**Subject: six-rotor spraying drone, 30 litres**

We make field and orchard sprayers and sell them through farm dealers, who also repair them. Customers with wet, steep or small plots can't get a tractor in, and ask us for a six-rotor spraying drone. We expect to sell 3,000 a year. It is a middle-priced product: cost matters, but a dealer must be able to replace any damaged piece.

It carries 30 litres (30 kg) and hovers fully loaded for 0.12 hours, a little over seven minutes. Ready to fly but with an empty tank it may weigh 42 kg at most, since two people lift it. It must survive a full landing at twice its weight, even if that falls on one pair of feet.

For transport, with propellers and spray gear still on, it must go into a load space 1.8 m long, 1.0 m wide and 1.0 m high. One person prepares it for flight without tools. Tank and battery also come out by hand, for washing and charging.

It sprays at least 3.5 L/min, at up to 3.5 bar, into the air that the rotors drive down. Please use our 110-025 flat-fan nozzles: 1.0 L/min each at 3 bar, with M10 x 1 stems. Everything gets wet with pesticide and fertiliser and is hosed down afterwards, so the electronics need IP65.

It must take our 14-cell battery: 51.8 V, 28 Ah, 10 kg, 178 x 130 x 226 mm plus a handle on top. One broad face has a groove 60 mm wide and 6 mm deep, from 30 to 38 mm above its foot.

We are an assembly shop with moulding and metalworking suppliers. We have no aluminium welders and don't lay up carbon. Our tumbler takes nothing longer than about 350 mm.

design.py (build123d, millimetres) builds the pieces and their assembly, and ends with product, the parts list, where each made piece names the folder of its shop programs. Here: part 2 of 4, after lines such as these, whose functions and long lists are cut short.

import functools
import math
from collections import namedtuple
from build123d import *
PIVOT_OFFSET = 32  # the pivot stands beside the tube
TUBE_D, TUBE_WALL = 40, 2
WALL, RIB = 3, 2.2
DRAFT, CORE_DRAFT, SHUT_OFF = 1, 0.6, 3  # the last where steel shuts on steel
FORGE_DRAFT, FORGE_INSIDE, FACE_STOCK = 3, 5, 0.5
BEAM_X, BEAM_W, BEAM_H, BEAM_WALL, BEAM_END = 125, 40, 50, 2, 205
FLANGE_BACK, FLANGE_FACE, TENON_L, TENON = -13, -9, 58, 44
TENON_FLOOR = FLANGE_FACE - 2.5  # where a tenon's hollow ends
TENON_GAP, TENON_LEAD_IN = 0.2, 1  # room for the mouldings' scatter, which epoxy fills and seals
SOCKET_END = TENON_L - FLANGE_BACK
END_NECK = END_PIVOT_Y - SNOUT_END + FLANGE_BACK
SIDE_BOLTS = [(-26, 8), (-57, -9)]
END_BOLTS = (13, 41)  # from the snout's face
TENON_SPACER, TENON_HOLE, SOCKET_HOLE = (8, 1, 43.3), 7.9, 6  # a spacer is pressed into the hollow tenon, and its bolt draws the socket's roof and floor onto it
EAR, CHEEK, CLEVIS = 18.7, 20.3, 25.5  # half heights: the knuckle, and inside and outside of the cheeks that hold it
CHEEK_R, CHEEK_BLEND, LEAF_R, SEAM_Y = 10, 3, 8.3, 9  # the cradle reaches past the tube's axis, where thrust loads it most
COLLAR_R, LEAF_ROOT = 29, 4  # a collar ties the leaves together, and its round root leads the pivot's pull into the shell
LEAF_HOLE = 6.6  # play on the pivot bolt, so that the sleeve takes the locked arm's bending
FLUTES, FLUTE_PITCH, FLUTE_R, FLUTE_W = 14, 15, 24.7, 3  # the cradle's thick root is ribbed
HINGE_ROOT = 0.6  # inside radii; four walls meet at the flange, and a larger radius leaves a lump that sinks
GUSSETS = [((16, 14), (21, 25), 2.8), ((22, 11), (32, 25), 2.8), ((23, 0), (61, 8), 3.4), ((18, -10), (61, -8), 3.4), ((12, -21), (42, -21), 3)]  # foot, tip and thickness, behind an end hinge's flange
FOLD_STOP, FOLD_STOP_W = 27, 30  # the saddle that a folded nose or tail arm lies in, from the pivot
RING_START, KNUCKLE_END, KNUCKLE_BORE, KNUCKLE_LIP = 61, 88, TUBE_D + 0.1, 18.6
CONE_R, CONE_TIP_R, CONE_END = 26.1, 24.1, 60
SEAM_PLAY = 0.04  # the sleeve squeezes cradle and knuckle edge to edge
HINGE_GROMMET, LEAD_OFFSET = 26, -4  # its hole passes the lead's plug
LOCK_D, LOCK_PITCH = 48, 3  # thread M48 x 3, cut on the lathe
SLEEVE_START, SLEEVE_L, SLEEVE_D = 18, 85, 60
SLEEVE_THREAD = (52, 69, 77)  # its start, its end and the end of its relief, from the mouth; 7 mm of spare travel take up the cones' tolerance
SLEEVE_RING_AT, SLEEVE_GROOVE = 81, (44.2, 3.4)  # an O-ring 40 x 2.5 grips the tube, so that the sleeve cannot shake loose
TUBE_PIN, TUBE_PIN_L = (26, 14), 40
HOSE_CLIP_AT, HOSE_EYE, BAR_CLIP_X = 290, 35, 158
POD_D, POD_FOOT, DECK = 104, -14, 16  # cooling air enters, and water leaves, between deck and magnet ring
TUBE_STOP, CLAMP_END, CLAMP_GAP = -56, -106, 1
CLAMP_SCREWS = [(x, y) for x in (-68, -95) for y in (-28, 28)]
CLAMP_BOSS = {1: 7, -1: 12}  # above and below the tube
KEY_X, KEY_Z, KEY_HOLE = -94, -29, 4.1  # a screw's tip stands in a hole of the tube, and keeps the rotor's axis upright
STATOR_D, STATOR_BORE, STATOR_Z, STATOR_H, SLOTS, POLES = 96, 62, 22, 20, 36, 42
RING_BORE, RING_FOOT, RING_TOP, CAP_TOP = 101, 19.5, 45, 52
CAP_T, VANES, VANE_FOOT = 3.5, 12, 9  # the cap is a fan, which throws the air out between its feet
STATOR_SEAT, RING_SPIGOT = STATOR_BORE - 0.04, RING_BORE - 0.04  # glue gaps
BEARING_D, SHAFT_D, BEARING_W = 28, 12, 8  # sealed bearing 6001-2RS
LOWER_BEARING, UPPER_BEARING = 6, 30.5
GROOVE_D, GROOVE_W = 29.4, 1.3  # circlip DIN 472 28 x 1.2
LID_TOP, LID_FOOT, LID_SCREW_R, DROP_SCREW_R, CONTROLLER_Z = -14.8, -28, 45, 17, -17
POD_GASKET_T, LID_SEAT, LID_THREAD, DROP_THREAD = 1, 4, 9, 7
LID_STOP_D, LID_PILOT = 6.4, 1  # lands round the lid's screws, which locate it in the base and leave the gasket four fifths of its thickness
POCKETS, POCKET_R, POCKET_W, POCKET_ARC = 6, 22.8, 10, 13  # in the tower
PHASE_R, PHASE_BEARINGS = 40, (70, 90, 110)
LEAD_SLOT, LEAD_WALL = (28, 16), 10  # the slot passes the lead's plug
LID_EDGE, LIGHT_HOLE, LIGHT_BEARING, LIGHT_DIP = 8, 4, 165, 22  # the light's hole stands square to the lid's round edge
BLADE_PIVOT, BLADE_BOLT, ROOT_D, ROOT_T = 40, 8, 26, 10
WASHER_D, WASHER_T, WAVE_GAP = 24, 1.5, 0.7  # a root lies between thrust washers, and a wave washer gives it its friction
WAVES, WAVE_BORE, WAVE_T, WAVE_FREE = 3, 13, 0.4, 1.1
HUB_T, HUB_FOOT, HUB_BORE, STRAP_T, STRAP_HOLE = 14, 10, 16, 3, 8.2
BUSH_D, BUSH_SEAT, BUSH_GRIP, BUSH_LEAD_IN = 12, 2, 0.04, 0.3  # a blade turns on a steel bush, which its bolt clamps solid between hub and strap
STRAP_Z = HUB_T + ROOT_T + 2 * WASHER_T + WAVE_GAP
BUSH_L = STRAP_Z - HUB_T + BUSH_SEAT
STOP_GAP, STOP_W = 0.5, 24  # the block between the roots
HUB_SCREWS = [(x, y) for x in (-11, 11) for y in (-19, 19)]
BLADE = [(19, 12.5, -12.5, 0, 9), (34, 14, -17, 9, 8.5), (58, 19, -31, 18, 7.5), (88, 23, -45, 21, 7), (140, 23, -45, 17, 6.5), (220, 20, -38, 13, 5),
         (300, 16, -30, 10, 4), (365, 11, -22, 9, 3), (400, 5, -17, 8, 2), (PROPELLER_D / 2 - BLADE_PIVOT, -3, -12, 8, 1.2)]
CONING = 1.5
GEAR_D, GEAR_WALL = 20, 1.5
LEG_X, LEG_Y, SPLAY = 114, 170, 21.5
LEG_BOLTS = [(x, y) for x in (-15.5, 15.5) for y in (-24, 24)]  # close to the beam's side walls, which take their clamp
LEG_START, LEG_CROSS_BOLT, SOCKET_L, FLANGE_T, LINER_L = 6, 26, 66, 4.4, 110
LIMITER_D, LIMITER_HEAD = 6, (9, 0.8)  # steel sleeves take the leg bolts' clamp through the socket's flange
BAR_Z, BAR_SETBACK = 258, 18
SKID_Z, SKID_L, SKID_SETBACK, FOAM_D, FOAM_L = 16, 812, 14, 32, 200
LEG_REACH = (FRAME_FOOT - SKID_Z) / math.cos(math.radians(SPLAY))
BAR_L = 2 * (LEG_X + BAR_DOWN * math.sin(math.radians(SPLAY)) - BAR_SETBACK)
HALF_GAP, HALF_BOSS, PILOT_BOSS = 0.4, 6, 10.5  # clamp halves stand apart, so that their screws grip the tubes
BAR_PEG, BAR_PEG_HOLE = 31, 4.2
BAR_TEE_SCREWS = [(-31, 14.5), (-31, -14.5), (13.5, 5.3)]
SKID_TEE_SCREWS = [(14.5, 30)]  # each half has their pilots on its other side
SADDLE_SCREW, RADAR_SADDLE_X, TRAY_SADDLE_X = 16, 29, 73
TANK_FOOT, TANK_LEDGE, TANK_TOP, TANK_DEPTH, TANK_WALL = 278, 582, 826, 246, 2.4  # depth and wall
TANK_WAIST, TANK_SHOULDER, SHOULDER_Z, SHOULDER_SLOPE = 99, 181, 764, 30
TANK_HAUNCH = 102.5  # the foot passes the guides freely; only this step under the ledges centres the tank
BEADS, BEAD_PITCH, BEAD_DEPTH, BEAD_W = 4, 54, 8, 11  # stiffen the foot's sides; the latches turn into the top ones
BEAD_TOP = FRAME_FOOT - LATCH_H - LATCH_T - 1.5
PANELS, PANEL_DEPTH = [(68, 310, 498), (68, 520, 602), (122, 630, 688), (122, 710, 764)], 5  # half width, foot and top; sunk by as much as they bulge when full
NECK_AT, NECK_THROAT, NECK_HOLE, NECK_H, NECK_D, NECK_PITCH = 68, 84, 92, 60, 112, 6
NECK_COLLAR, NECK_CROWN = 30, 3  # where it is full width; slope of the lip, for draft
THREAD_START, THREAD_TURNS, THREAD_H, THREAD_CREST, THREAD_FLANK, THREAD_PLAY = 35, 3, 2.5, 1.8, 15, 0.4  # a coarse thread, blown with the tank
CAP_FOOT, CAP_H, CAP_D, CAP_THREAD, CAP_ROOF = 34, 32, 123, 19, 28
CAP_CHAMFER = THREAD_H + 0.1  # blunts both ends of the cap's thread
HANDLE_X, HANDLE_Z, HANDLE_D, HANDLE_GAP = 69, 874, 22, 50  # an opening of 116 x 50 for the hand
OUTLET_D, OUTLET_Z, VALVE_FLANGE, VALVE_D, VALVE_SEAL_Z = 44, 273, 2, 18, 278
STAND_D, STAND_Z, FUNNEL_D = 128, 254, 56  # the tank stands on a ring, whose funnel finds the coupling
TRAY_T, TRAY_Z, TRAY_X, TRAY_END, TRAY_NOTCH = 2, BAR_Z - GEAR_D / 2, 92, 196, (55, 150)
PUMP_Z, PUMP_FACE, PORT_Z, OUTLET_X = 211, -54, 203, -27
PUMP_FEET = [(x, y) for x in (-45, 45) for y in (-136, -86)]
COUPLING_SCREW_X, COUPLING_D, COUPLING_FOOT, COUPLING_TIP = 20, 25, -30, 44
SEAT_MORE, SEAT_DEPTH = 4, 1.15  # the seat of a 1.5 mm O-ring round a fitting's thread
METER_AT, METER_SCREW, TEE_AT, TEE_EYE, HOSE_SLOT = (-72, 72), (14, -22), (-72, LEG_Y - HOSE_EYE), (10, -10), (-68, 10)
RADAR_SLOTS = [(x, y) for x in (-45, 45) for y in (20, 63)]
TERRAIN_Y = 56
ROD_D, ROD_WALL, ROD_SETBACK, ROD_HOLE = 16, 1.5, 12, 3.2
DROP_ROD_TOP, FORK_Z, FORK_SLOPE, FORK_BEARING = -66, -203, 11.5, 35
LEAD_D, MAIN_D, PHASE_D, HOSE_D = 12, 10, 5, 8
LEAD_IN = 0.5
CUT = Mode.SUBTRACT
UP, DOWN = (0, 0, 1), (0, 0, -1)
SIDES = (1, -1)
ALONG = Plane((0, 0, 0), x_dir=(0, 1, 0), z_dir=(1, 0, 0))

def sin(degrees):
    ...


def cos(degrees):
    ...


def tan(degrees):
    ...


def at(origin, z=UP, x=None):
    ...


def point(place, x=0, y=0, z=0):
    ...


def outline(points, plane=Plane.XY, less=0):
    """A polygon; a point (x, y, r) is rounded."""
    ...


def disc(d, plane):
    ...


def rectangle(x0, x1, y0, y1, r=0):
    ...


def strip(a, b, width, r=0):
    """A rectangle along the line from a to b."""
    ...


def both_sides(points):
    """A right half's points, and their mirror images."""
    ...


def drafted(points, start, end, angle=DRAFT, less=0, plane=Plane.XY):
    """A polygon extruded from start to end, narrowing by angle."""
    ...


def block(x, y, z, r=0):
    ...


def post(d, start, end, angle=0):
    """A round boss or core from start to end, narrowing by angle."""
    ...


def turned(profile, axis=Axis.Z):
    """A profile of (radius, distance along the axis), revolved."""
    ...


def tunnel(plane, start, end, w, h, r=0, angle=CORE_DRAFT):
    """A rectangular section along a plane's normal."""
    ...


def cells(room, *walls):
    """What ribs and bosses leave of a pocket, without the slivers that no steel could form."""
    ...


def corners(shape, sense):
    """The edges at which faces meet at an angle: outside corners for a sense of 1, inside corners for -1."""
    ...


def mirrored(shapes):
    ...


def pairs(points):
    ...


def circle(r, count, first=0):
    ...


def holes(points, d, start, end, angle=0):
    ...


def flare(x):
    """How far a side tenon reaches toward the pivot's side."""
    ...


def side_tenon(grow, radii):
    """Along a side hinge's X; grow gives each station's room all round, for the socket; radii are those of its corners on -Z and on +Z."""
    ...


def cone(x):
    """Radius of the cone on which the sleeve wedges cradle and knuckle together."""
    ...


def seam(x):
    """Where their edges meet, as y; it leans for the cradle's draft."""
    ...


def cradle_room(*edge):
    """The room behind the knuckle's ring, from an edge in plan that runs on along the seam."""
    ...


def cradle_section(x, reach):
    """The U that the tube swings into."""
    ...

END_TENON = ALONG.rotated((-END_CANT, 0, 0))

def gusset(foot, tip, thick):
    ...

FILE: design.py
@functools.cache
def hinge_moulding(neck):
    """Tenon, flange and the cradle that the tube swings into, whose edges run on as two cheeks for the pivot; all is drafted along X."""
    mouth, reach = FLANGE_BACK - neck, PIVOT_OFFSET + CHEEK_R + 1
    size, stop = TENON + 2 * neck * tan(CORE_DRAFT), PIVOT_OFFSET + FOLD_STOP
    cheek = [(FLANGE_FACE, 0), (CHEEK_R, 0), (CHEEK_R, reach - 1, CHEEK_R - 0.5), (FLANGE_FACE, reach - 0.7)]
    rim = [(-31, 31.5, 10), (reach, 31.5, 2), (stop + 4, FOLD_STOP_W / 2 + 2, 2)] if neck else [(-28.5, CLEVIS + 3, 2), (reach + 1, CLEVIS + 3, 2)]
    with BuildPart() as piece:
        add(turned([(0, FLANGE_FACE), (cone(FLANGE_FACE) - 0.6, FLANGE_FACE), (cone(CHEEK_R), CHEEK_R), (cone(RING_START + 1), RING_START + 1), (0, RING_START + 1)], Axis.X))
        add(Pos(-SEAM_PLAY, -SEAM_PLAY, 0) * cradle_room((FLANGE_BACK, 16), (CHEEK_R, 16), (CHEEK_R, seam(CHEEK_R), CHEEK_BLEND)), mode=Mode.INTERSECT)
        add(drafted([*rim, *((y, -z, r) for y, z, r in reversed(rim))], FLANGE_BACK, FLANGE_FACE, plane=ALONG))
        add(drafted(cheek, -30, 30, 0) & tunnel(ALONG, FLANGE_FACE, 20, 150, 2 * CLEVIS + 0.1))
        if neck:
            # The saddle for the folded arm, and gussets behind it and behind the cheeks
            folded = Pos(PIVOT_OFFSET, PIVOT_OFFSET, 0) * turned([(0, 0), (cone(0), 0), (CONE_TIP_R, CONE_END), (0, CONE_END)], Axis.Y)
            add(drafted(rectangle(stop - 2.2, stop + 2.2, -FOLD_STOP_W / 2, FOLD_STOP_W / 2), FLANGE_FACE, CHEEK_R, plane=ALONG) - folded)
            add([gusset(*each) for each in GUSSETS])
            # The tenon stands square in the frame; two ribs stop it on the snout
            add([tunnel(END_TENON, FLANGE_BACK, mouth - TENON_L, size, size, 3.5), *(drafted(rectangle(-17, -13.6, side * 20, side * 25), FLANGE_BACK, mouth, CORE_DRAFT, plane=END_TENON) for side in SIDES)])
        else:
            add(side_tenon({FLANGE_BACK: 0, -SOCKET_END: 0}, (3, 3)))
        chamfer(piece.faces().sort_by(Axis.X)[0].edges(), TENON_LEAD_IN)
        if neck:
            add(tunnel(END_TENON, mouth - TENON_L, TENON_FLOOR, 39, 39, 2.6), mode=CUT)
        else:
            # A box, and beside it the wedge's two webs with a rib between them
            tip, half = flare(-SOCKET_END), TENON / 2 - WALL - 0.4
            box, wedge = (drafted(rectangle(*y, -half, half, 2.5), -SOCKET_END, floor, CORE_DRAFT, plane=ALONG) for *y, floor in ((-half, tip - 2.2, TENON_FLOOR), (tip + 0.8, 60, FLANGE_BACK)))
            add([box, wedge - drafted(rectangle(29, 32, -22, 22), FLANGE_BACK, FLANGE_BACK - 14, CORE_DRAFT, plane=ALONG)], mode=CUT)
        loft([cradle_section(x, reach + 2) for x in (FLANGE_FACE, RING_START + 2)], ruled=True, mode=CUT)
        # Round roots behind the flange, then in the hollow and on its face
        for x in (FLANGE_BACK, FLANGE_FACE):
            fillet([edge for edge in corners(piece.part, -1) if edge.center().X < x + 0.01], HINGE_ROOT)
        flute = drafted(rectangle(-30, -FLUTE_R, -FLUTE_W / 2, FLUTE_W / 2, HINGE_ROOT), FLANGE_FACE, RING_START + 2, -CORE_DRAFT, plane=ALONG)
        add([Rot(FLUTE_PITCH * (k - (FLUTES - 1) / 2), 0, 0) * flute for k in range(FLUTES)], mode=CUT)
        add(post(HINGE_GROMMET, (TENON_FLOOR, LEAD_OFFSET, 0), (FLANGE_FACE, LEAD_OFFSET, 0), -DRAFT), mode=CUT)
    return piece.part


def make_side_hinge():
    with BuildPart() as piece:
        add(hinge_moulding(0))
        holes([(0, PIVOT_OFFSET)], 6.1, 30, -30)
        holes(SIDE_BOLTS, TENON_HOLE, 30, -30)
    return piece.part


def end_hinge_bolts():
    return [FLANGE_BACK - END_NECK - back for back in END_BOLTS]


def make_end_hinge():
    with BuildPart() as piece:
        add(hinge_moulding(END_NECK))
        holes([(0, PIVOT_OFFSET)], 6.1, 30, -30)
        add([END_TENON.location * post(TENON_HOLE, (-30, 0, x), (30, 0, x)) for x in end_hinge_bolts()], mode=CUT)
    return piece.part


def knuckle_opening():
    return cradle_room((FLANGE_BACK, seam(FLANGE_BACK)))


@functools.cache
def knuckle_moulding():
    """A shell along the tube, four leaves for the pivot, and the ring that takes the sleeve's thread."""
    r, end, bore = LOCK_D / 2, KNUCKLE_END, KNUCKLE_BORE / 2
    leaf = drafted([(-LEAF_R, SEAM_Y + 1), (CHEEK_R + 1, SEAM_Y + 1), (CHEEK_R, 26), (LEAF_R - 0.5, PIVOT_OFFSET + LEAF_R, LEAF_R - 0.5), (0.4 - LEAF_R, PIVOT_OFFSET + LEAF_R, LEAF_R - 0.5)], -20, 20, 0)
    collar = [(r, CHEEK_R - 2), (COLLAR_R, CHEEK_R - 1.8), (COLLAR_R, CHEEK_R - 0.1), (r - 0.6, CHEEK_R + 0.3, LEAF_ROOT)]
    shell = post(TUBE_D + 4, (-20, 0, 0), (20, 0, 0))
    with BuildPart() as knuckle:
        add(turned([(bore, -8.7), (r - 0.2, -8.5), *collar, (CONE_R, SLEEVE_START), (CONE_TIP_R, CONE_END), (r, CONE_END + 0.5), (r, end - 2), (r - 2, end), (bore + LEAD_IN, end), (bore, end - LEAD_IN),
                    (bore, -0.1), (KNUCKLE_LIP, -0.2), (KNUCKLE_LIP, -2), (bore, -2.1)], Axis.X))
        add(knuckle_opening(), mode=CUT)
        add([drafted(rectangle(-20, CHEEK_R + CHEEK_BLEND + 0.5, side * (EAR + 0.23), side * 30), -SEAM_Y, -30, -CORE_DRAFT, plane=Plane.XZ) for side in SIDES], mode=CUT)
        for z in (2.2 - EAR, -5.6, 5.6, EAR - 2.2):
            add((leaf & tunnel(Plane.XZ.shift_origin((0, 0, z)), -10, -45, 60, 4.86)) - shell)
        # Two webs box the leaves in
        for x, top in ((-6.6, PIVOT_OFFSET - 1), (8.4, PIVOT_OFFSET - 5)):
            add(drafted(rectangle(x - RIB / 2, x + RIB / 2, 2 - EAR, EAR - 2), -SEAM_Y - 1, -top, CORE_DRAFT, plane=Plane.XZ) - shell)
    return knuckle.part


def make_knuckle():
    with BuildPart() as knuckle:
        add(knuckle_moulding())
        holes([(0, PIVOT_OFFSET)], LEAF_HOLE, CLEVIS, -CLEVIS)
        holes([TUBE_PIN], 4, 30, -30)
    return knuckle.part


def sleeve_moulding():
    start, end, relief = SLEEVE_THREAD
    r, outer, seat = LOCK_D / 2, SLEEVE_D / 2, CONE_END - SLEEVE_START
    with BuildPart() as sleeve:
        revolve(outline([(CONE_R + 0.5, 0), (outer, 0), (outer - 2.2, seat), (outer - 2.6, SLEEVE_L - 14), (TUBE_D / 2 + 4.6, SLEEVE_L), (TUBE_D / 2 + 0.3, SLEEVE_L), (TUBE_D / 2 + 0.45, relief),
                         (r + 0.2, relief), (r + 0.2, end), (r, end), (r, start), (CONE_TIP_R + 0.02, seat), (cone(SLEEVE_START + 1) + 0.02, 1)], Plane.XZ))
        with PolarLocations(0, 24):
            add(drafted(rectangle(outer - 3.3, outer + 1, -1.6, 1.6), 0, 48))
    return sleeve.part


def make_sleeve():
    d, width = SLEEVE_GROOVE
    with BuildPart() as sleeve:
        add(sleeve_moulding())
        holes([(0, 0)], d, SLEEVE_RING_AT - width / 2, SLEEVE_RING_AT + width / 2)
    return sleeve.part


def make_tube(d, wall, length, cross_holes=()):
    """Along Z; cross holes (place, size) go through along Y."""
    with BuildPart() as tube:
        with BuildSketch():
            Circle(d / 2)
            Circle(d / 2 - wall, mode=CUT)
        extrude(amount=length)
        for z, size in cross_holes:
            add(post(size, (0, -d, z), (0, d, z)), mode=CUT)
    return tube.part


def make_tenon_spacer():
    return make_tube(*TENON_SPACER)


def make_arm_tube(arm):
    with BuildPart() as tube:
        add(turned(rectangle(TUBE_D / 2 - TUBE_WALL, TUBE_D / 2, 0, arm.length + TUBE_STOP), Axis.X))
        holes([TUBE_PIN], 4, 30, -30)
        add(arm.hinge.inverse() * arm.level * post(KEY_HOLE, (arm.length + KEY_X, 0, -30), (arm.length + KEY_X, 0, 30)), mode=CUT)
    return tube.part


def ring_clip(d):
    """Stretched over a tube, along Z, with an eye for the hose on -Y."""
    with BuildPart() as clip:
        for face in SIDES:
            add([post(d + 4.4, (0, 0, 0), (0, 0, face * 5), DRAFT), drafted(rectangle(-6.5, 6.5, -HOSE_EYE - 7, 4 - d / 2, 5), 0, face * 5)])
        for face in SIDES:
            add([post(d - 1, (0, 0, 0), (0, 0, face * 6), -DRAFT), post(HOSE_D + 0.4, (0, -HOSE_EYE, 0), (0, -HOSE_EYE, face * 6), -DRAFT)], mode=CUT)
            add(drafted(rectangle(-3.5, 3.5, 6.5 - HOSE_EYE, -3 - d / 2, 2), 0, face * 6, -DRAFT), mode=CUT)
    return clip.part


def make_hose_clip():
    return ring_clip(TUBE_D)


def make_bar_clip():
    return ring_clip(GEAR_D)


# ---------------------------------------------------------------- pod


def lid_screws():
    return circle(LID_SCREW_R, 4, 45)


def half_pipe(start, end, face):
    """Half of the tube clamp, with its flange and screw bosses; face is -1 below the tube and 1 above."""
    gap = face * CLAMP_GAP
    with BuildPart() as half:
        add(turned([(0, start), (24, start), (24, end), (0, end)], Axis.X) & drafted(rectangle(start, end, -30, 30), gap, face * 25, FORGE_DRAFT))
        add(drafted(rectangle(start, end, -28, 28), gap, gap + face * 4, FORGE_DRAFT))
        add([post(10.4, (x, y, gap), (x, y, gap + face * CLAMP_BOSS[face]), FORGE_DRAFT) for x, y in CLAMP_SCREWS])
    return half.part


def tube_bed(face):
    """As forged, with stock for the boring head."""
    end = TUBE_STOP + (1 if face < 0 else 3)
    return post(TUBE_D - 0.8, (CLAMP_END - 3, 0, 0), (end + 1, 0, 0)) & drafted(rectangle(CLAMP_END - 5, end, -25, 25), face * CLAMP_GAP, face * 22, FORGE_DRAFT)


@functools.cache
def pod_forging():
    r, top, parting, foot = POD_D / 2, STATOR_Z + STATOR_H, -CLAMP_GAP, POD_FOOT - FACE_STOCK
    with BuildPart() as base:
        add(turned([(0, foot), (r - 0.6, foot), (r, parting), (r - 0.9, DECK, 1), (0, DECK)]))
        add(half_pipe(CLAMP_END, -42, -1) - post(POD_D - 0.8, (0, 0, foot), (0, 0, -30), -FORGE_INSIDE))
        add(drafted(rectangle(TUBE_STOP + 1, -46, -20, 20), parting, DECK, FORGE_DRAFT))
        add(post(10, (KEY_X, 0, KEY_Z), (KEY_X, 0, -18), -FORGE_INSIDE))
        add(tube_bed(-1), mode=CUT)
        # The controller's room, with lobes for the lid's screws
        lobes = [post(14, (x, y, foot), (x, y, DECK), -FORGE_DRAFT) for x, y in circle(LID_SCREW_R + 2.2, 4, 45)]
        add(cells(turned([(0, foot), (r - 3.2, foot), (r - 4.6, DECK - 3, 2), (0, DECK - 3)]), *lobes), mode=CUT)
        # The tower for bearings and stator, sunk from above
        add(turned([(0, 3), (17.2, 3), (18, DECK - 3), (18, DECK - 1), (33.2, DECK - 1), (31.7, top), (12.8, top), (10.6, 9), (0, 9)]))
    return base.part


def tapped(at_, along, d, depth, pitch, beyond=3):
    """A blind thread, with the drill's run of some pitches beyond it."""
    core, run = d - pitch, depth + beyond * pitch
    return turned([(0, 0), (d / 2, 0), (d / 2, depth), (core / 2, depth), (core / 2, run), (0, run + core / 2 * tan(31))], Axis(at_, along))


def phase_holes():
    return [(PHASE_R * cos(bearing), PHASE_R * sin(bearing)) for bearing in PHASE_BEARINGS]


def make_pod_base():
    top, seat = STATOR_Z + STATOR_H, UPPER_BEARING + BEARING_W
    with BuildPart() as base:
        add(pod_forging())
        add(turned(rectangle(STATOR_SEAT / 2, 40, STATOR_Z, top + 1)), mode=CUT)
        add(turned([(STATOR_SEAT / 2 - LEAD_IN, top), (STATOR_SEAT / 2 + 1, top), (STATOR_SEAT / 2 + 1, top - 1 - LEAD_IN)]), mode=CUT)
        holes([(0, 0)], BEARING_D, top, LOWER_BEARING)
        holes([(0, 0)], SPACER_BORE, top, 0)
        holes([(0, 0)], GROOVE_D, seat, seat + GROOVE_W)
        holes([(0, 0)], BEARING_D + 2 * LEAD_IN, top, top - 2, 45)
        with BuildSketch(Plane.XY.offset(DECK)):
            with PolarLocations(0, POCKETS):
                SlotArc(Edge.make_circle(POCKET_R, start_angle=-POCKET_ARC, end_angle=POCKET_ARC), POCKET_W)
        extrude(amount=top, mode=CUT)
        holes(phase_holes(), POCKET_W, DECK - 4, DECK + 1)
        add(turned(rectangle(30, POD_D / 2 - 0.3, POD_FOOT - 2, POD_FOOT)), mode=CUT)
        add([tapped((x, y, POD_FOOT), UP, 3, LID_THREAD, 0.5) for x, y in lid_screws()], mode=CUT)
        holes(lid_screws(), LID_STOP_D + 0.1, POD_FOOT, POD_FOOT + LID_PILOT)
        holes(CLAMP_SCREWS, 4, 0, -15)
        holes([(KEY_X, 0)], 4, KEY_Z, -15)
        add(post(TUBE_D, (CLAMP_END - 1, 0, 0), (TUBE_STOP, 0, 0)), mode=CUT)
        with BuildSketch(ALONG.offset(TUBE_STOP - 3)):
            SlotOverall(*LEAD_SLOT)
        extrude(amount=LEAD_WALL + 6, mode=CUT)
    return base.part


@functools.cache
def clamp_forging():
    with BuildPart() as clamp:
        add(half_pipe(CLAMP_END, TUBE_STOP - 3, 1))
        add(tube_bed(1), mode=CUT)
    return clamp.part


def make_pod_clamp():
    with BuildPart() as clamp:
        add(clamp_forging())
        add(post(TUBE_D, (CLAMP_END - 1, 0, 0), (TUBE_STOP, 0, 0)), mode=CUT)
        holes(CLAMP_SCREWS, 4.5, 0, 10)
    return clamp.part


LID_PARTING = POD_FOOT + LID_PILOT + FACE_STOCK


def lid_outside():
    r = POD_D / 2 - 0.5
    return turned([(0, LID_PARTING), (r, LID_PARTING), (r - 0.6, LID_FOOT, LID_EDGE), (0, LID_FOOT)])


def light_lead(out):
    """A point on the axis of the light's hole, so far outside the lid."""
    centre = Rot(0, 0, LIGHT_BEARING) * Pos(POD_D / 2 - 0.8 - LID_EDGE, 0, LID_FOOT + LID_EDGE)
    return point(centre * Rot(0, LIGHT_DIP, 0), LID_EDGE + out)


@functools.cache
def lid_forging():
    r, top = POD_D / 2 - 0.5, LID_PARTING
    with BuildPart() as lid:
        add(lid_outside())
        keep = [post(13.6, (x, y, top), (x, y, LID_FOOT), -FORGE_DRAFT) for x, y in circle(LID_SCREW_R + 1.8, 4, 45)]
        keep += [post(7, (x, y, CONTROLLER_Z), (x, y, LID_FOOT), -FORGE_INSIDE) for x, y in circle(DROP_SCREW_R, 3)]
        keep += [turned([(28, CONTROLLER_Z), (31, CONTROLLER_Z), (31.9, LID_FOOT), (27.1, LID_FOOT)])]
        add(cells(turned([(0, top), (r - 2.6, top), (r - 3.4, LID_FOOT + 2.4, 5.4), (0, LID_FOOT + 2.4)]), *keep), mode=CUT)
        with PolarLocations(0, 12):
            add(drafted(rectangle(26, 39, -1.5, 1.5), LID_FOOT + 1, LID_FOOT - 2, FORGE_INSIDE))
    return lid.part


def make_pod_lid():
    with BuildPart() as lid:
        add(lid_forging())
        split(bisect_by=Plane.XY.offset(LID_TOP), keep=Keep.BOTTOM)
        add([post(LID_STOP_D, (x, y, LID_TOP), (x, y, POD_FOOT + LID_PILOT)) for x, y in lid_screws()])
        holes(lid_screws(), 3.4, LID_PARTING, LID_FOOT)
        holes(lid_screws(), 6, LID_TOP - LID_SEAT, LID_FOOT - 3)
        add([tapped((x, y, LID_FOOT), UP, 3, DROP_THREAD, 0.5) for x, y in circle(DROP_SCREW_R, 3)], mode=CUT)
        add(post(LIGHT_HOLE, light_lead(1), light_lead(-5)), mode=CUT)
    return lid.part


def pod_gasket_sketch():
    with BuildSketch() as sketch:
        Circle(POD_D / 2 - 0.5)
        Circle(LID_SCREW_R - 6, mode=CUT)
        with Locations(lid_screws()):
            Circle(LID_STOP_D / 2 + 0.1, mode=CUT)
    return sketch.sketch


def make_pod_gasket():
    with BuildPart() as gasket:
        extrude(pod_gasket_sketch(), POD_GASKET_T)
    return gasket.part


@functools.cache
def cap_forging():
    r, foot, top, under = POD_D / 2, UPPER_BEARING + BEARING_W - FACE_STOCK, CAP_TOP + FACE_STOCK, CAP_TOP - CAP_T
    skirt = turned([(47.9, under), (48.4, 43), (RING_BORE / 2 + 0.4, 43), (RING_BORE / 2 + 0.5, RING_TOP - 0.4), (r - 0.15, RING_TOP - 0.4), (r, under)])
    with BuildPart() as cap:
        add(turned([(0, foot), (8, foot), (8.3, 43), (10, 43), (10.4, under, 1.5), (r, under), (r - 0.1, under + 1.8), (r - 6, top), (0, top)]))
        add([post(8.5, (x, y, 43), (x, y, CAP_TOP - 1), -FORGE_INSIDE) for x, y in HUB_SCREWS])
        # Vanes draw air up through the windings; each ends in a foot for the magnet ring
        vane = [drafted(rectangle(9, 49, -1.2, 1.2), 46.3, under + 1, -FORGE_INSIDE), skirt & drafted(rectangle(40, 60, -VANE_FOOT / 2, VANE_FOOT / 2), 43, under, -FORGE_INSIDE)]
        with PolarLocations(0, VANES):
            add(vane)
        with PolarLocations(0, VANES // 2):
            add(drafted(rectangle(9, 21, -1.5, 1.5), 44, under + 1, -FORGE_INSIDE))
    return cap.part


def make_rotor_cap():
    with BuildPart() as cap:
        add(cap_forging())
        split(bisect_by=Plane.XY.offset(CAP_TOP), keep=Keep.BOTTOM)
        add(turned(rectangle(RING_SPIGOT / 2, 60, 40, RING_TOP)), mode=CUT)
        holes([(0, 0)], 20, UPPER_BEARING + BEARING_W, 30)
        holes([(0, 0)], SHAFT_D, CAP_TOP, 30)
        holes(HUB_SCREWS, 4, CAP_TOP, 42)
    return cap.part


SHAFT_HEAD_D, SHAFT_HEAD, SHAFT_GRIP, SHAFT_THREAD = 15.9, 3, 0.04, 12  # the head centres the hub; the grip is its press fit in the cap


SHAFT_FOOT, SHAFT_STEP = LOWER_BEARING + 0.3, UPPER_BEARING + BEARING_W + 1  # it ends short, so that its screw clamps the inner rings


def make_shaft():
    r, step, head = SHAFT_D / 2, SHAFT_STEP, SHAFT_HEAD_D / 2
    with BuildPart() as shaft:
        revolve(outline([(0, SHAFT_FOOT), (r - 0.5, SHAFT_FOOT), (r, SHAFT_FOOT + 0.5), (r, step), (r + SHAFT_GRIP / 2, step + 0.5), (r + SHAFT_GRIP / 2, CAP_TOP), (head, CAP_TOP),
                         (head, CAP_TOP + SHAFT_HEAD - 0.5), (head - 0.5, CAP_TOP + SHAFT_HEAD), (0, CAP_TOP + SHAFT_HEAD)], Plane.XZ))
        add(tapped((0, 0, SHAFT_FOOT), UP, 5, SHAFT_THREAD, 0.8), mode=CUT)
    return shaft.part


SPACER_D, SPACER_BORE, SPACER_L = 27.8, 24, UPPER_BEARING - LOWER_BEARING - BEARING_W


def make_bearing_spacer():
    return make_tube(SPACER_D, (SPACER_D - SPACER_BORE) / 2, SPACER_L)


INNER_SPACER_D, INNER_SPACER_BORE = 15.8, SHAFT_D + 0.2


def make_inner_spacer():
    return make_tube(INNER_SPACER_D, (INNER_SPACER_D - INNER_SPACER_BORE) / 2, SPACER_L)


def root_plate():
    return rectangle(-BLADE_PIVOT - ROOT_D / 2, BLADE_PIVOT + ROOT_D / 2, -ROOT_D / 2, ROOT_D / 2, ROOT_D / 2 - 1)


STOP_X = BLADE_PIVOT - ROOT_D / 2 - STOP_GAP
STOP_CORNER = Vector(BLADE_PIVOT - STOP_X, STOP_W / 2)
BLADE_FOLD = round(90 + math.degrees(math.acos(ROOT_D / 2 / STOP_CORNER.length)) - STOP_CORNER.get_angle(Vector(1, 0)), 1)


@functools.cache
def hub_forging():
    """The block between the blade roots stops them just past a right angle."""
    seat, top, stop = HUB_T + 2 * FACE_STOCK, STRAP_Z - 1, STOP_X + 3 * FACE_STOCK
    with BuildPart() as hub:
        add([drafted(root_plate(), -FACE_STOCK, seat, FORGE_DRAFT), drafted(rectangle(-17, 17, -25, 25, 6), -FACE_STOCK, HUB_FOOT, FORGE_DRAFT)])
        add(drafted(rectangle(-stop, stop, -STOP_W / 2, STOP_W / 2), seat, top, FORGE_DRAFT))
        add([drafted(rectangle(side * 11.2, side * (STOP_X - 3), -8.5, 8.5, 3), top, 9, FORGE_INSIDE) for side in SIDES], mode=CUT)
    return hub.part


def make_hub():
    with BuildPart() as hub:
        add(hub_forging())
        split(bisect_by=Plane.XY)
        add(mirrored([block((STOP_X, 2 * BLADE_PIVOT), (-ROOT_D, ROOT_D), (HUB_T, STRAP_Z))]), mode=CUT)
        holes([(0, 0)], HUB_BORE, 0, STRAP_Z)
        holes(HUB_SCREWS, 4.5, 0, HUB_FOOT)
        holes(pairs([(BLADE_PIVOT, 0)]), BLADE_BOLT, 0, HUB_T)
        holes(pairs([(BLADE_PIVOT, 0)]), BUSH_D, HUB_T, HUB_T - BUSH_SEAT)
    return hub.part


def make_blade_bush():
    with BuildPart() as bush:
        add(turned(rectangle(STRAP_HOLE / 2, (BUSH_D + BUSH_GRIP) / 2, 0, BUSH_L)))
        chamfer(bush.edges().filter_by(GeomType.CIRCLE).group_by(SortBy.RADIUS)[-1], BUSH_LEAD_IN)
    return bush.part


def make_wave_washer():
    """At its free height, about z = 0."""
    rise, count = (WAVE_FREE - WAVE_T) / 2, 4 * WAVES
    with BuildPart() as washer:
        with BuildLine() as rims:
            for d in (WAVE_BORE, WASHER_D):
                Spline(*[(x, y, rise * cos(90 * k) - WAVE_T / 2) for k, (x, y) in enumerate(circle(d / 2, count))], periodic=True)
        extrude(Face.make_surface_from_curves(*rims.edges()), WAVE_T, UP)
    return washer.part


def make_hub_strap():
    with BuildPart() as strap:
        extrude(outline(root_plate()), STRAP_T, UP)
        holes(pairs([(BLADE_PIVOT, 0)]), STRAP_HOLE, 0, STRAP_T)
    return strap.part

def aerofoil(span, lead, trail, pitch, thick):
    top = [(0.03, 0.3), (0.12, 0.58), (0.3, 0.75), (0.6, 0.55), (1, 0.04)]
    under = [(1, -0.04), (0.6, -0.08), (0.3, -0.22), (0.12, -0.28), (0.03, -0.2)]
    square = max(0, 1 - (span - BLADE[0][0]) / 40)
    plane = Plane((span, 0, span * tan(CONING) * (1 - square)), x_dir=(0, cos(pitch), sin(pitch)), z_dir=(1, 0, 0))
    points = [(lead + (trail - lead) * s, thick * (h * (1 - square) + square * math.copysign(0.48 * (1 - (2 * min(s, 0.97) - 1) ** 4), h))) for s, h in [*under, (0, 1e-6), *top]]
    with BuildSketch(plane) as sketch:
        with BuildLine():
            Spline(*points)
            Line(points[-1], points[0])
        make_face()
    return sketch.sketch


@functools.cache
def make_blade(spin):
    with BuildPart() as blade:
        loft([aerofoil(*station) for station in BLADE])
        with BuildSketch():
            Circle(ROOT_D / 2)
            Rectangle(BLADE[0][0] + 1, ROOT_D, align=(Align.MIN, Align.CENTER))
            Circle(BUSH_D / 2 + 0.1, mode=CUT)
        extrude(amount=ROOT_T / 2, both=True)
        if spin < 0:
            mirror(about=Plane.XZ, mode=Mode.REPLACE)
    return blade.part


def make_stator():
    top = STATOR_Z + STATOR_H
    with BuildPart() as stator:
        add(turned(rectangle(STATOR_BORE / 2, 36, STATOR_Z, top)))
        with PolarLocations(0, SLOTS):
            add([block((35, 46.5), (-2.7, 2.7), (STATOR_Z - 3.5, top + 3.5)), block((46.5, STATOR_D / 2 - 0.12), (-3.3, 3.3), (STATOR_Z, top))])
    return stator.part


def make_magnet_ring():
    with BuildPart() as ring:
        add(turned(rectangle(RING_BORE / 2, POD_D / 2, RING_FOOT, RING_TOP)))
        with PolarLocations(0, POLES):
            add(block((STATOR_D / 2 + 0.5, RING_BORE / 2 + 0.3), (-3, 3), (STATOR_Z - 0.5, STATOR_Z + STATOR_H + 0.5)))
    return ring.part


def make_speed_controller():
    """Heat plate, board, six power switches, processor and capacitors."""
    with BuildPart() as unit:
        add([post(68, (0, 0, 0), (0, 0, 3)), post(76, (0, 0, 3), (0, 0, 4.6)), block((-6, 6), (-6, 6), (4.6, 6))])
        add([block((x - 5, x + 5), (y - 5.5, y + 5.5), (4.6, 7)) for x in (-13, 0, 13) for y in (15, 28)])
        add([post(12.5, (x, y, 4.6), (x, y, 24)) for x, y in ((28, -7), (19, -22), (3, -29), (-14, -25))])
        add(block((-34, -24), (-8, 8), (4.6, 22)))
    return unit.part


def make_pod_light():
    """Sticks to the lid's side, and comes off with it."""
    with BuildPart() as light:
        add(block((-80, -44), (-17, 17), (-34, -18), 6))
        fillet(light.edges().group_by(Axis.Z)[0], 4)
        add([lid_outside(), post(POD_D - 8, (0, 0, LID_FOOT + 4), (0, 0, -40)), post(49.5, (-90, 0, 0), (-40, 0, 0))], mode=CUT)
        add(post(LIGHT_HOLE - 0.1, light_lead(1), light_lead(-3.5)))  # a nipple, which leads its wires into the lid
    return light.part


def make_pod_grommet():
    """Along Z, through the slot."""
    with BuildPart() as grommet:
        for more, start, end in ((1.4, -2, 0), (0, 0, LEAD_WALL), (3, LEAD_WALL, LEAD_WALL + 2)):
            with BuildSketch(Plane.XY.offset(start)):
                SlotOverall(*(size + more for size in LEAD_SLOT))
                Circle(LEAD_D / 2, mode=CUT)
            extrude(amount=end - start)
    return grommet.part


def make_spring_pin():
    with BuildPart() as pin:
        add(turned([(1.24, 0), (1.7, 0), (2.04, 0.8), (2.04, TUBE_PIN_L - 0.8), (1.7, TUBE_PIN_L), (1.24, TUBE_PIN_L)]))
        add(block((0, 3), (-0.2, 0.2), (0, TUBE_PIN_L)), mode=CUT)
    return pin.part


def make_circlip():
    with BuildPart() as clip:
        add(turned(rectangle(11.7, GROOVE_D / 2 - 0.02, 0, 1.2)))
        add(block((0, 20), (-3.5, 3.5), (0, 2)), mode=CUT)
    return clip.part


# ---------------------------------------------------------------- landing gear

# The leg socket lies along its leg: Z up the leg, origin where the leg's axis meets the beam's underside.
SOCKET_FLANGE = Plane((0, 0, 0), x_dir=(cos(SPLAY), 0, -sin(SPLAY)), z_dir=(sin(SPLAY), 0, cos(SPLAY)))
SOCKET_CLAMP, SOCKET_EAR, SOCKET_SLIT = (18.5, 8 - SOCKET_L), 5.6, 30


def socket_bolts():
    return [SOCKET_FLANGE.from_local_coords((BEAM_X - LEG_X + x, y, 0)) for x, y in LEG_BOLTS]


def socket_core():
    """A leaning flat on it meets the blade that forms the slit; the drill takes that stock out."""
    return post(19.6, (0, 0, 8), (0, 0, -SOCKET_L), CORE_DRAFT) - drafted(rectangle(7.3, 20, -15, 15), -SOCKET_L, 0, SHUT_OFF)


@functools.cache
def socket_moulding():
    middle = (BEAM_X - LEG_X) * cos(SPLAY)
    with BuildPart() as socket:
        add(post(28, (0, 0, 8), (0, 0, -SOCKET_L), CORE_DRAFT))
        add(drafted(rectangle(5, 25, -SOCKET_EAR - 0.7, SOCKET_EAR + 0.7), 0, -SOCKET_L, CORE_DRAFT) - drafted(rectangle(0, 30, -2.6, 2.6), -SOCKET_L, 1, CORE_DRAFT))
        add(drafted(rectangle(middle - 25, middle + 22, -32, 32, 4), 12, -24, CORE_DRAFT) & drafted(rectangle(-60, 60, -60, 60), 0, -FLANGE_T, 0, plane=SOCKET_FLANGE))
        for side in SIDES:
            add(drafted(rectangle(7.4, 10.6, side * 8, side * 31.5), 0, -40, CORE_DRAFT) & drafted([(side * 30, 0), (side * 29.8, -6), (side * 10, -38), (0, -38), (0, 0)], 0, 15, 0, plane=Plane.YZ))
        split(bisect_by=SOCKET_FLANGE, keep=Keep.BOTTOM)
        add(socket_core(), mode=CUT)
        add(drafted(rectangle(5, 26, -2.6, 2.6), -SOCKET_L, SOCKET_SLIT - SOCKET_L, CORE_DRAFT), mode=CUT)
    return socket.part


def make_leg_socket():
    with BuildPart() as socket:
        add(socket_moulding())
        holes([(0, 0)], GEAR_D + 0.05, 10, -SOCKET_L)
        add([post(LIMITER_D, p + SOCKET_FLANGE.z_dir, p - SOCKET_FLANGE.z_dir * (FLANGE_T + 1)) for p in socket_bolts()], mode=CUT)
        add(post(4.5, (SOCKET_CLAMP[0], -8, SOCKET_CLAMP[1]), (SOCKET_CLAMP[0], 8, SOCKET_CLAMP[1])), mode=CUT)
        add(post(4.2, (0, -20, -LEG_CROSS_BOLT), (0, 20, -LEG_CROSS_BOLT)), mode=CUT)
    return socket.part


def make_limiter():
    (head, thick), r = LIMITER_HEAD, LIMITER_D / 2 + 0.03
    return turned([(2.2, -FLANGE_T), (r - 0.3, -FLANGE_T), (r, 0.6 - FLANGE_T), (r, 0), (head / 2, 0), (head / 2, thick), (2.2, thick)])


LEG_L, LEG_HOLES = LEG_REACH - LEG_START - SKID_SETBACK, [(LEG_CROSS_BOLT - LEG_START, 4.2)]


def make_leg():
    return make_tube(GEAR_D, GEAR_WALL, LEG_L, LEG_HOLES)


LINER_D, LINER_WALL = GEAR_D - 2 * GEAR_WALL - 0.2, 3


def make_leg_liner():
    return make_tube(LINER_D, LINER_WALL, LINER_L, LEG_HOLES)


BAR_HOLES = [(z, BAR_PEG_HOLE) for z in (BAR_PEG - BAR_SETBACK, BAR_L + BAR_SETBACK - BAR_PEG)]


def make_crossbar():
    return make_tube(GEAR_D, GEAR_WALL, BAR_L, BAR_HOLES)


SKID_HOLES, FOAM_WALL = [(SKID_L / 2 + end * LEG_Y, 3.4) for end in SIDES], (FOAM_D - GEAR_D + 1) / 2


def make_skid():
    return make_tube(GEAR_D, GEAR_WALL, SKID_L, SKID_HOLES)


def make_skid_foam():
    return make_tube(FOAM_D, FOAM_WALL, FOAM_L)


def make_skid_plug():
    return turned([(0, -14), (GEAR_D / 2 - GEAR_WALL - 1, -14), (GEAR_D / 2 - GEAR_WALL + 0.3, -12), (GEAR_D / 2 - GEAR_WALL + 0.3, 0), (13, 0), (13, 4, 3), (0, 4)])


def barrel(d, angle, start, end):
    """A round body in the XY plane, with ends that lean for draft."""
    return turned([(0, start), (d / 2, start + 0.4), (d / 2, end - 0.4), (0, end)], Axis((0, 0, 0), (cos(angle), sin(angle), 0)))


def bores(d, branches):
    """The tubes' beds, and narrower hollows behind the shoulders that stop them."""
    beds = [barrel(d - 0.04, angle, bore, end + 2) for angle, _, end, bore in branches]
    return beds + [barrel(d - 2 - 0.1 * k, angle, -1, bore + 1) for k, (angle, _, _, bore) in enumerate(branches) if bore > 0]


def clamp_half(d, branches, web, screws=(), pilots=(), bolted=False):
    """One of two shells that screws draw onto tubes. A branch is (angle, start and end of its barrel, start of its bore)."""
    with BuildPart() as half:
        for k, (angle, start, end, _) in enumerate(branches):
            add(barrel(d + 6.6 - 0.4 * k, angle, start, end))
        add(drafted(web, 0, 3.4))
        for points, height in ((screws, HALF_BOSS), (pilots, PILOT_BOSS), ([(0, 0)] * bolted, d / 2 + 3.8)):
            for x, y in points:
                add(post(8.4, (x, y, 0), (x, y, height), DRAFT))
        add(bores(d, branches), mode=CUT)
        split(bisect_by=Plane.XY.offset(HALF_GAP))
        for points, size, start, angle in ((screws, 3.8, 0, -DRAFT), (screws, 7.2, HALF_BOSS, -DRAFT), (pilots, 2.85, 0, -CORE_DRAFT), ([(0, 0)] * bolted, 3.3, 0, -CORE_DRAFT)):
            if points:
                holes(points, size, start, d, angle)
    return half.part


BAR_TEE = GEAR_D, [(90 + SPLAY, -32, 28, -34), (180, 0, 42, BAR_SETBACK - 0.5)]
SKID_TEE = GEAR_D, [(0, -26, 26, -28), (90, 0, 44, SKID_SETBACK - 0.5)]
FORK = ROD_D, [(angle, -6, 38, ROD_SETBACK - 0.5) for angle in (90, -FORK_SLOPE, 180 + FORK_SLOPE)]


def bar_tee(**screws):
    web = [(-37, 18.5, 3), (-37, -18.5, 3), (-5, -26), (16, -12), (19, 9, 3), (0, 20), (-14, 22)]
    with BuildPart() as half:
        add(clamp_half(*BAR_TEE, web, **screws))
        # A peg takes the crossbar's pull when the legs spread
        add(post(BAR_PEG_HOLE - 0.1, (-BAR_PEG, 0, GEAR_D / 2 + 0.5), (-BAR_PEG, 0, GEAR_D / 2 - 2.5), 2))
    return half.part


def make_bar_tee_a():
    return bar_tee(screws=BAR_TEE_SCREWS)


def make_bar_tee_b():
    with BuildPart() as half:
        add(bar_tee(pilots=BAR_TEE_SCREWS))
        mirror(about=Plane.XY, mode=Mode.REPLACE)
    return half.part


def make_skid_tee():
    web = [(-24, 8), (24, 8), (18.5, 35, 3), (-18.5, 35, 3)]
    return clamp_half(*SKID_TEE, web, SKID_TEE_SCREWS, [(-x, y) for x, y in SKID_TEE_SCREWS], True)


def arch(r):
    """A strap's section round a crossbar that lies along Y on z = 0, drafted in Y as well."""
    with BuildSketch(Plane.XZ) as section:
        with BuildLine():
            ends = [(side * r * cos(2), GEAR_D / 2 + r * sin(2)) for side in SIDES]
            ThreePointArc(ends[0], (0, GEAR_D / 2 + r), ends[1])
            Polyline(ends[1], (-r - 0.35, 0), (r + 0.35, 0), ends[0])
        make_face()
    return extrude(section.sketch, 8, both=True, mode=Mode.PRIVATE) & drafted(rectangle(-20, 20, -7.7, 7.7), HALF_GAP, 2 * GEAR_D, SHUT_OFF)


def make_saddle():
    """Draws a crossbar against a plate."""
    with BuildPart() as saddle:
        add([arch(GEAR_D / 2 + 3.4), *(post(9.6, (x, 0, HALF_GAP), (x, 0, 14.5), DRAFT) for x in (-SADDLE_SCREW, SADDLE_SCREW))])
        add(arch(GEAR_D / 2), mode=CUT)
        holes(pairs([(SADDLE_SCREW, 0)]), 3.5, HALF_GAP, 12, CORE_DRAFT)
    return saddle.part


# ---------------------------------------------------------------- tank

TANK_EDGE, CAP_GASKET_R = 20, NECK_D / 2 - 5
CAP_BORE, CAP_GROOVE, GROOVE_TIP = NECK_D + 2 * THREAD_PLAY, NECK_D + 2 * (THREAD_H + THREAD_PLAY), THREAD_CREST + THREAD_PLAY
CAP_RELIEF = CAP_BORE + 2 * CAP_CHAMFER


def neck_place(side):
    origin = (side * (TANK_SHOULDER - NECK_AT * cos(SHOULDER_SLOPE)), 0, SHOULDER_Z + NECK_AT * sin(SHOULDER_SLOPE))
    return at(origin, (side * sin(SHOULDER_SLOPE), 0, cos(SHOULDER_SLOPE)), (side * cos(SHOULDER_SLOPE), 0, -sin(SHOULDER_SLOPE)))


def thread_turns(tip_r, tip_w, start, turns):
    """The necks' trapezoid, swept turn by turn."""
    root_r = tip_r - THREAD_H - 0.5
    section = [(r, start + side * (tip_w / 2 + (tip_r - r) * tan(THREAD_FLANK))) for r, side in ((root_r, -1), (tip_r, -1), (tip_r, 1), (root_r, 1))]
    with BuildPart() as turn:
        with BuildLine() as path:
            Helix(NECK_PITCH, NECK_PITCH, tip_r, center=(0, 0, start))
        sweep(outline(section, Plane.XZ), path.line, is_frenet=True)
    return [Pos(0, 0, k * NECK_PITCH) * turn.part for k in range(turns)]


def tank_neck(less):
    """It is blown shut."""
    r, throat, lip = NECK_D / 2 - 0.9 * less, NECK_THROAT / 2 - less, NECK_H - less
    with BuildPart() as neck:
        add(turned([(0, -8), (throat + 12 - 0.4 * less, -8), (throat, 4 - 0.4 * less, 4 + less), (throat, 12 + 0.4 * less, 4 + less), (r, NECK_COLLAR + 0.4 * less, 6 - less),
                    (r, lip - (r - CAP_GASKET_R) * tan(NECK_CROWN), 4.5 - less), (0, lip + CAP_GASKET_R * tan(NECK_CROWN))]).rotate(Axis.Z, 90))
        if not less:
            add(thread_turns(r + THREAD_H, THREAD_CREST, THREAD_START, THREAD_TURNS))
    return neck.part


def tank_panel(x, foot, top, face, less):
    floor = face * (TANK_DEPTH / 2 - PANEL_DEPTH - less)
    with BuildPart() as panel:
        add(drafted(rectangle(-x, x, foot, top, 16), floor, face * (TANK_DEPTH / 2 + 1), -55, -less * tan(17.5), Plane.XZ))
        fillet([edge for edge in panel.edges() if abs(edge.center().Y + floor) < 0.01], 6 + less)
    return panel.part


@functools.cache
def tank_body(less):
    """The tank's outside, or with less its inside: the foot hangs between the beams and the ledges rest on the guides."""
    ridge, scoop = TANK_SHOULDER - (TANK_TOP - SHOULDER_Z) / tan(SHOULDER_SLOPE), HANDLE_Z - HANDLE_D / 2 - HANDLE_GAP
    half = [(TANK_WAIST, TANK_FOOT, 28), (TANK_WAIST, TANK_LEDGE - 44, 60), (TANK_HAUNCH, TANK_LEDGE - 20, 60), (TANK_HAUNCH, TANK_LEDGE, 6), (148, TANK_LEDGE, 26), (TANK_SHOULDER, 640, 40), (TANK_SHOULDER, SHOULDER_Z, 26), (ridge, TANK_TOP, 26)]
    floor, outside = TANK_WAIST - BEAD_DEPTH, TANK_WAIST + BEAD_DEPTH
    beads = [[(outside, z - 5), (floor, z, 2), (floor, z + BEAD_W, 4), (outside, z + BEAD_W + 2 * BEAD_DEPTH)] for z in (BEAD_TOP - k * BEAD_PITCH for k in range(BEADS))]
    hollows = [*beads, *([(-p[0], *p[1:]) for p in bead] for bead in beads), both_sides([(42, scoop, 10), (66, 2 * TANK_TOP - scoop)])]
    with BuildPart() as tank:
        for face in SIDES:
            add(drafted(both_sides(half), 0, face * (TANK_DEPTH / 2 - less), DRAFT, less, Plane.XZ))
        fillet([edge for edge in tank.edges() if abs(edge.center().Y) > TANK_DEPTH / 2 - less - 0.1], TANK_EDGE - less)
        # Beads, the hollow under the handle, and sunk panels
        for face in SIDES:
            add([drafted(points, 0, face * TANK_DEPTH / 2, -DRAFT, -less, Plane.XZ) for points in hollows], mode=CUT)
            add([tank_panel(*panel, face, less) for panel in PANELS], mode=CUT)
        with BuildLine(Plane.XZ) as path:
            FilletPolyline((-HANDLE_X, TANK_TOP - 12), (-HANDLE_X, HANDLE_Z), (HANDLE_X, HANDLE_Z), (HANDLE_X, TANK_TOP - 12), radius=22)
        sweep(disc(HANDLE_D - 2 * less, Plane.XY.offset(TANK_TOP - 12).shift_origin((-HANDLE_X, 0, TANK_TOP - 12))), path.line)
        # The handle flares into a pad beside each neck
        r = HANDLE_D / 2 - less
        for side in SIDES:
            add(at((side * (HANDLE_X + 7), 0, TANK_TOP - 0.6 - less), UP, (side, 0, 0)) * turned([(0, -13), (36 - 0.3 * less, -13), (17 - 0.3 * less, 0), (0, 0.4)]))
            add(at((side * HANDLE_X, 0, TANK_TOP - 0.4 * less), UP, (side, 0, 0)) * turned([(0, -3), (r + 5, -3), (r - 0.5, 3), (0, 3)]))
        add([neck_place(side) * tank_neck(less) for side in SIDES])
        r, z = OUTLET_D / 2 - less, TANK_FOOT + 0.85 * less
        add(turned([(0, OUTLET_Z - less), (r, OUTLET_Z - less), (r, z - 2, 1 + less), (r + 24, z + 2), (0, TANK_FOOT + 8)]))
    return tank.part


def make_tank():
    with BuildPart() as tank:
        add(tank_body(0))
        add(tank_body(TANK_WALL), mode=CUT)
        add([neck_place(side) * post(NECK_HOLE, (0, 0, NECK_H - 8), (0, 0, NECK_H + 5)) for side in SIDES], mode=CUT)
    return tank.part


def stand_drains():
    return circle(STAND_D / 2 - 8, 6, 30)


def make_tank_stand():
    r, mouth, top, wall = STAND_D / 2, FUNNEL_D / 2, OUTLET_Z - VALVE_FLANGE, 2.5
    with BuildPart() as stand:
        revolve(outline([(12, top), (12.1, top - 1), (mouth, STAND_Z + 1), (r - 0.5, STAND_Z, 3), (r, TANK_FOOT), (r - wall, TANK_FOOT), (r - wall - 0.5, STAND_Z + wall, 1), (mouth + 1, STAND_Z + 1 + wall), (15.5, top - 1), (15.4, top)], Plane.XZ))
        holes(stand_drains(), 6, STAND_Z, STAND_Z + 4)
    return stand.part


@functools.cache
def cap_moulding():
    r, outer = CAP_BORE / 2, CAP_D / 2
    with BuildPart() as cap:
        revolve(outline([(r + CAP_CHAMFER, 0), (outer, 0), (outer - 0.4, CAP_H, 3), (30, CAP_H), (28, CAP_H - 1), (4, CAP_H - 1), (4, CAP_ROOF), (r, CAP_ROOF), (r + 0.3, CAP_CHAMFER - 0.3)], Plane.XZ))
        with PolarLocations(0, 18):
            add(drafted(rectangle(outer - 2, outer + 2.5, -1.6, 1.6), 0, CAP_H - 5, 1.5))
    return cap.part


def make_filler_cap():
    """Its thread ends in a relief, which holds the gasket; both are cut on the lathe"""
    with BuildPart() as cap:
        add(cap_moulding())
        holes([(0, 0)], CAP_RELIEF, CAP_THREAD, CAP_ROOF)
        holes([(0, 0)], CAP_RELIEF, CAP_THREAD, CAP_THREAD - CAP_CHAMFER, 45)
        for turn in thread_turns(CAP_GROOVE / 2, GROOVE_TIP, THREAD_START - CAP_FOOT - 0.75 * NECK_PITCH, THREAD_TURNS + 1):
            add(Rot(0, 0, 90) * turn, mode=CUT)
    return cap.part


CAP_GASKET = (CAP_RELIEF + 0.3, NECK_HOLE + 5, 3)  # closed-cell EPDM, which a hand squeezes by a third


def make_cap_gasket():
    return make_tube(CAP_GASKET[0], (CAP_GASKET[0] - CAP_GASKET[1]) / 2, CAP_GASKET[2])


def make_cap_vent():
    return turned([(1, -2), (3.6, -2), (4.5, -0.4), (4.5, 0), (4, 0), (4, 3), (7, 3), (6, 4), (1, 4)])


def make_strainer():
    """A mesh basket that hangs on the neck's lip."""
    r = NECK_HOLE / 2 - 0.5
    return turned([(0, -80), (26, -80), (r, -3), (r, 0), (r + 2.5, 0), (r + 2.5, 1), (r - 0.7, 1), (r - 0.7, -3), (25.5, -79.4), (0, -79.4)])


def make_outlet_valve():
    """Takes the coupling's probe in a short land, so that it may tilt and slide; a bell over it draws from the tank's floor."""
    r, seal, groove = VALVE_D / 2 + 0.25, VALVE_SEAL_Z - OUTLET_Z, VALVE_D / 2 + 2
    with BuildPart() as valve:
        revolve(outline([(12, -VALVE_FLANGE), (OUTLET_D / 2 + 2, -VALVE_FLANGE), (OUTLET_D / 2 + 2, 2), (OUTLET_D / 2, 2), (OUTLET_D / 2, 0), (13, 0), (13, 29), (17, 29), (17, 12), (18.4, 12), (18.4, 31), (0, 31), (0, 29),
                         (r + 1.5, 29), (r + 1.5, seal + 5), (r, seal + 3.2), (r, seal + 1.7), (groove, seal + 1.7), (groove, seal - 1.7), (r, seal - 1.7), (r, seal - 3.2)], Plane.XZ))
        add([post(9, (-x, -y, 23.5), (x, y, 23.5)) for x, y in ((15, 0), (0, 15))], mode=CUT)
    return valve.part


# ---------------------------------------------------------------- pump tray, radars and drops


def pump_tray_outline():
    x, y = TRAY_NOTCH
    half = [(x, -y, 4), (x, -TRAY_END, 4), (TRAY_X, -TRAY_END, 6), (TRAY_X, TRAY_END, 6), (x, TRAY_END, 4), (x, y, 4)]
    return [*half, *((-px, py, r) for px, py, r in reversed(half))]


def tray_saddle_screws():
    return [(side * TRAY_SADDLE_X, end * LEG_Y + y) for side in SIDES for end in SIDES for y in (-SADDLE_SCREW, SADDLE_SCREW)]


def terrain_bolts():
    return [(-x, TERRAIN_Y + y) for x, y in RADAR_SLOTS]


def meter_screws():
    return [(side * METER_SCREW[0], side * METER_SCREW[1]) for side in SIDES]


def plumbing_screws():
    return [*pairs([(COUPLING_SCREW_X, 0)]), *((METER_AT[0] + x, METER_AT[1] + y) for x, y in meter_screws()), (TEE_AT[0] + TEE_EYE[0], TEE_AT[1] + TEE_EYE[1])]


def pump_tray_holes():
    """Places by diameter."""
    return {4.5: tray_saddle_screws() + PUMP_FEET + terrain_bolts(), 3.4: plumbing_screws(), COUPLING_D + 1: [(0, 0)], 22: [(-68, -60), (68, -60), (68, 10)]}


HOSE_SLOT_SIZE = (56, 22)


def make_pump_tray():
    with BuildPart() as tray:
        extrude(outline(pump_tray_outline()), TRAY_T, UP)
        for d, places in pump_tray_holes().items():
            holes(places, d, 0, TRAY_T)
        with BuildSketch():
            with Locations(HOSE_SLOT):
                SlotOverall(*HOSE_SLOT_SIZE, rotation=90)
        extrude(amount=TRAY_T, mode=CUT)
    return tray.part


COUPLING_THREAD, COUPLING_FLANGE = 9, 3


@functools.cache
def coupling_moulding():
    """A probe that stands through the tray; its nose lifts the tank's valve."""
    r, under, nose = COUPLING_D / 2, -TRAY_T - COUPLING_FLANGE, COUPLING_TIP - 6
    probe = [(VALVE_D / 2 + (VALVE_SEAL_Z - TRAY_Z - z) * tan(CORE_DRAFT), z) for z in (5, nose)]
    with BuildPart() as coupling:
        revolve(outline([(7, COUPLING_FOOT), (r - 1, COUPLING_FOOT), (r - 0.7, -TRAY_T), (r - 0.8, 0), *probe, (6, COUPLING_TIP), (4, COUPLING_TIP), (4.1, COUPLING_TIP - 2), (6.2, nose - 1)], Plane.XZ))
        add(drafted(rectangle(-26, 26, -14, 14, 10), -TRAY_T, under) - post(16, (0, 0, 0), (0, 0, under)))
        holes(pairs([(COUPLING_SCREW_X, 0)]), 3.4, -TRAY_T, under)
        holes([(0, 0)], 16 + SEAT_MORE, COUPLING_FOOT, COUPLING_FOOT + SEAT_DEPTH)
    return coupling.part


def make_coupling():
    with BuildPart() as coupling:
        add(coupling_moulding())
        add(tapped((0, 0, COUPLING_FOOT), UP, 16, COUPLING_THREAD, 1.5, 1.6), mode=CUT)  # M16 x 1.5
    return coupling.part


def push_fit(d, start, end):
    """The barrel and release collar of a push-in fitting for hose of diameter d."""
    return turned([(0, 0), (d / 2 + 3, 0), (d / 2 + 3, (length := (Vector(end) - Vector(start)).length) - 4), (d / 2 + 1.5, length - 4), (d / 2 + 1.5, length - 2), (d / 2 + 2.6, length - 2), (d / 2 + 2.6, length), (0, length)],
                  Axis(start, Vector(end) - Vector(start)))


def make_elbow(hose, thread, rise, reach):
    """Screws in downward; the hose leaves along X."""
    with BuildPart() as elbow:
        add([post(thread, (0, 0, 0), (0, 0, -8)), drafted(circle((thread + SEAT_MORE + 2) / 2 / cos(30), 6), 0, 3, 0), post(hose + 3, (0, 0, 3), (0, 0, rise)), push_fit(hose, (-hose / 2 - 2, 0, rise), (reach, 0, rise))])
        add([post(hose - 3.4, (0, 0, -8), (0, 0, rise + 1)), post(hose - 3, (-hose / 2 + 1, 0, rise), (reach, 0, rise)), post(hose, (reach - 12, 0, rise), (reach, 0, rise))], mode=CUT)
    return elbow.part


def make_hose_tee():
    """Lies on z = 0: the run along X, the stem along -Y, a screw eye between them."""
    with BuildPart() as tee:
        add([push_fit(8, (0, 0, 7), (side * 21, 0, 7)) for side in SIDES] + [Pos(0, 0, 0.2) * push_fit(7.6, (0, 0, 7), (0, -21, 7)), post(8, (*TEE_EYE, 0), (*TEE_EYE, 8))])
        add([post(6, (-21, 0, 7), (21, 0, 7)), post(5.6, (0, 0, 7), (0, -21, 7))], mode=CUT)
        holes([TEE_EYE], 3.2, 0, 8)
        holes([TEE_EYE], 6, 8, 20)
    return tee.part


def make_flow_meter():
    with BuildPart() as meter:
        add([post(36, (0, 0, 0), (0, 0, 22)), *(push_fit(8, (0, side * 10, 7.2), (0, side * 30, 7.2)) for side in SIDES), drafted(strip(*((x * 1.17, y * 1.17) for x, y in meter_screws()), 9, 4), 0, 3, 0)])
        add([post(6, (0, -30, 7.2), (0, 30, 7.2)), post(8, (0, -30, 7.2), (0, -18, 7.2))], mode=CUT)
        holes(meter_screws(), 3.4, 0, 3)
    return meter.part


def make_pressure_hose():
    """From the pump's outlet, through the tray, into the flow meter."""
    start, end = Vector(OUTLET_X, PUMP_FACE + 4, PORT_Z), Vector(METER_AT[0], METER_AT[1] - 18, TRAY_Z + 7.2)
    along = Vector(0, 14, 0)
    with BuildPart() as hose:
        with BuildLine() as path:
            Line(start, start + along)
            Bezier(start + along, start + along * 3.4, end - along * 3.4, end - along)
            Line(end - along, end)
        with BuildSketch(Plane(start, z_dir=along)):
            Circle(4.03)
            Circle(2.5, mode=CUT)
        sweep(path=path.line)
    return hose.part
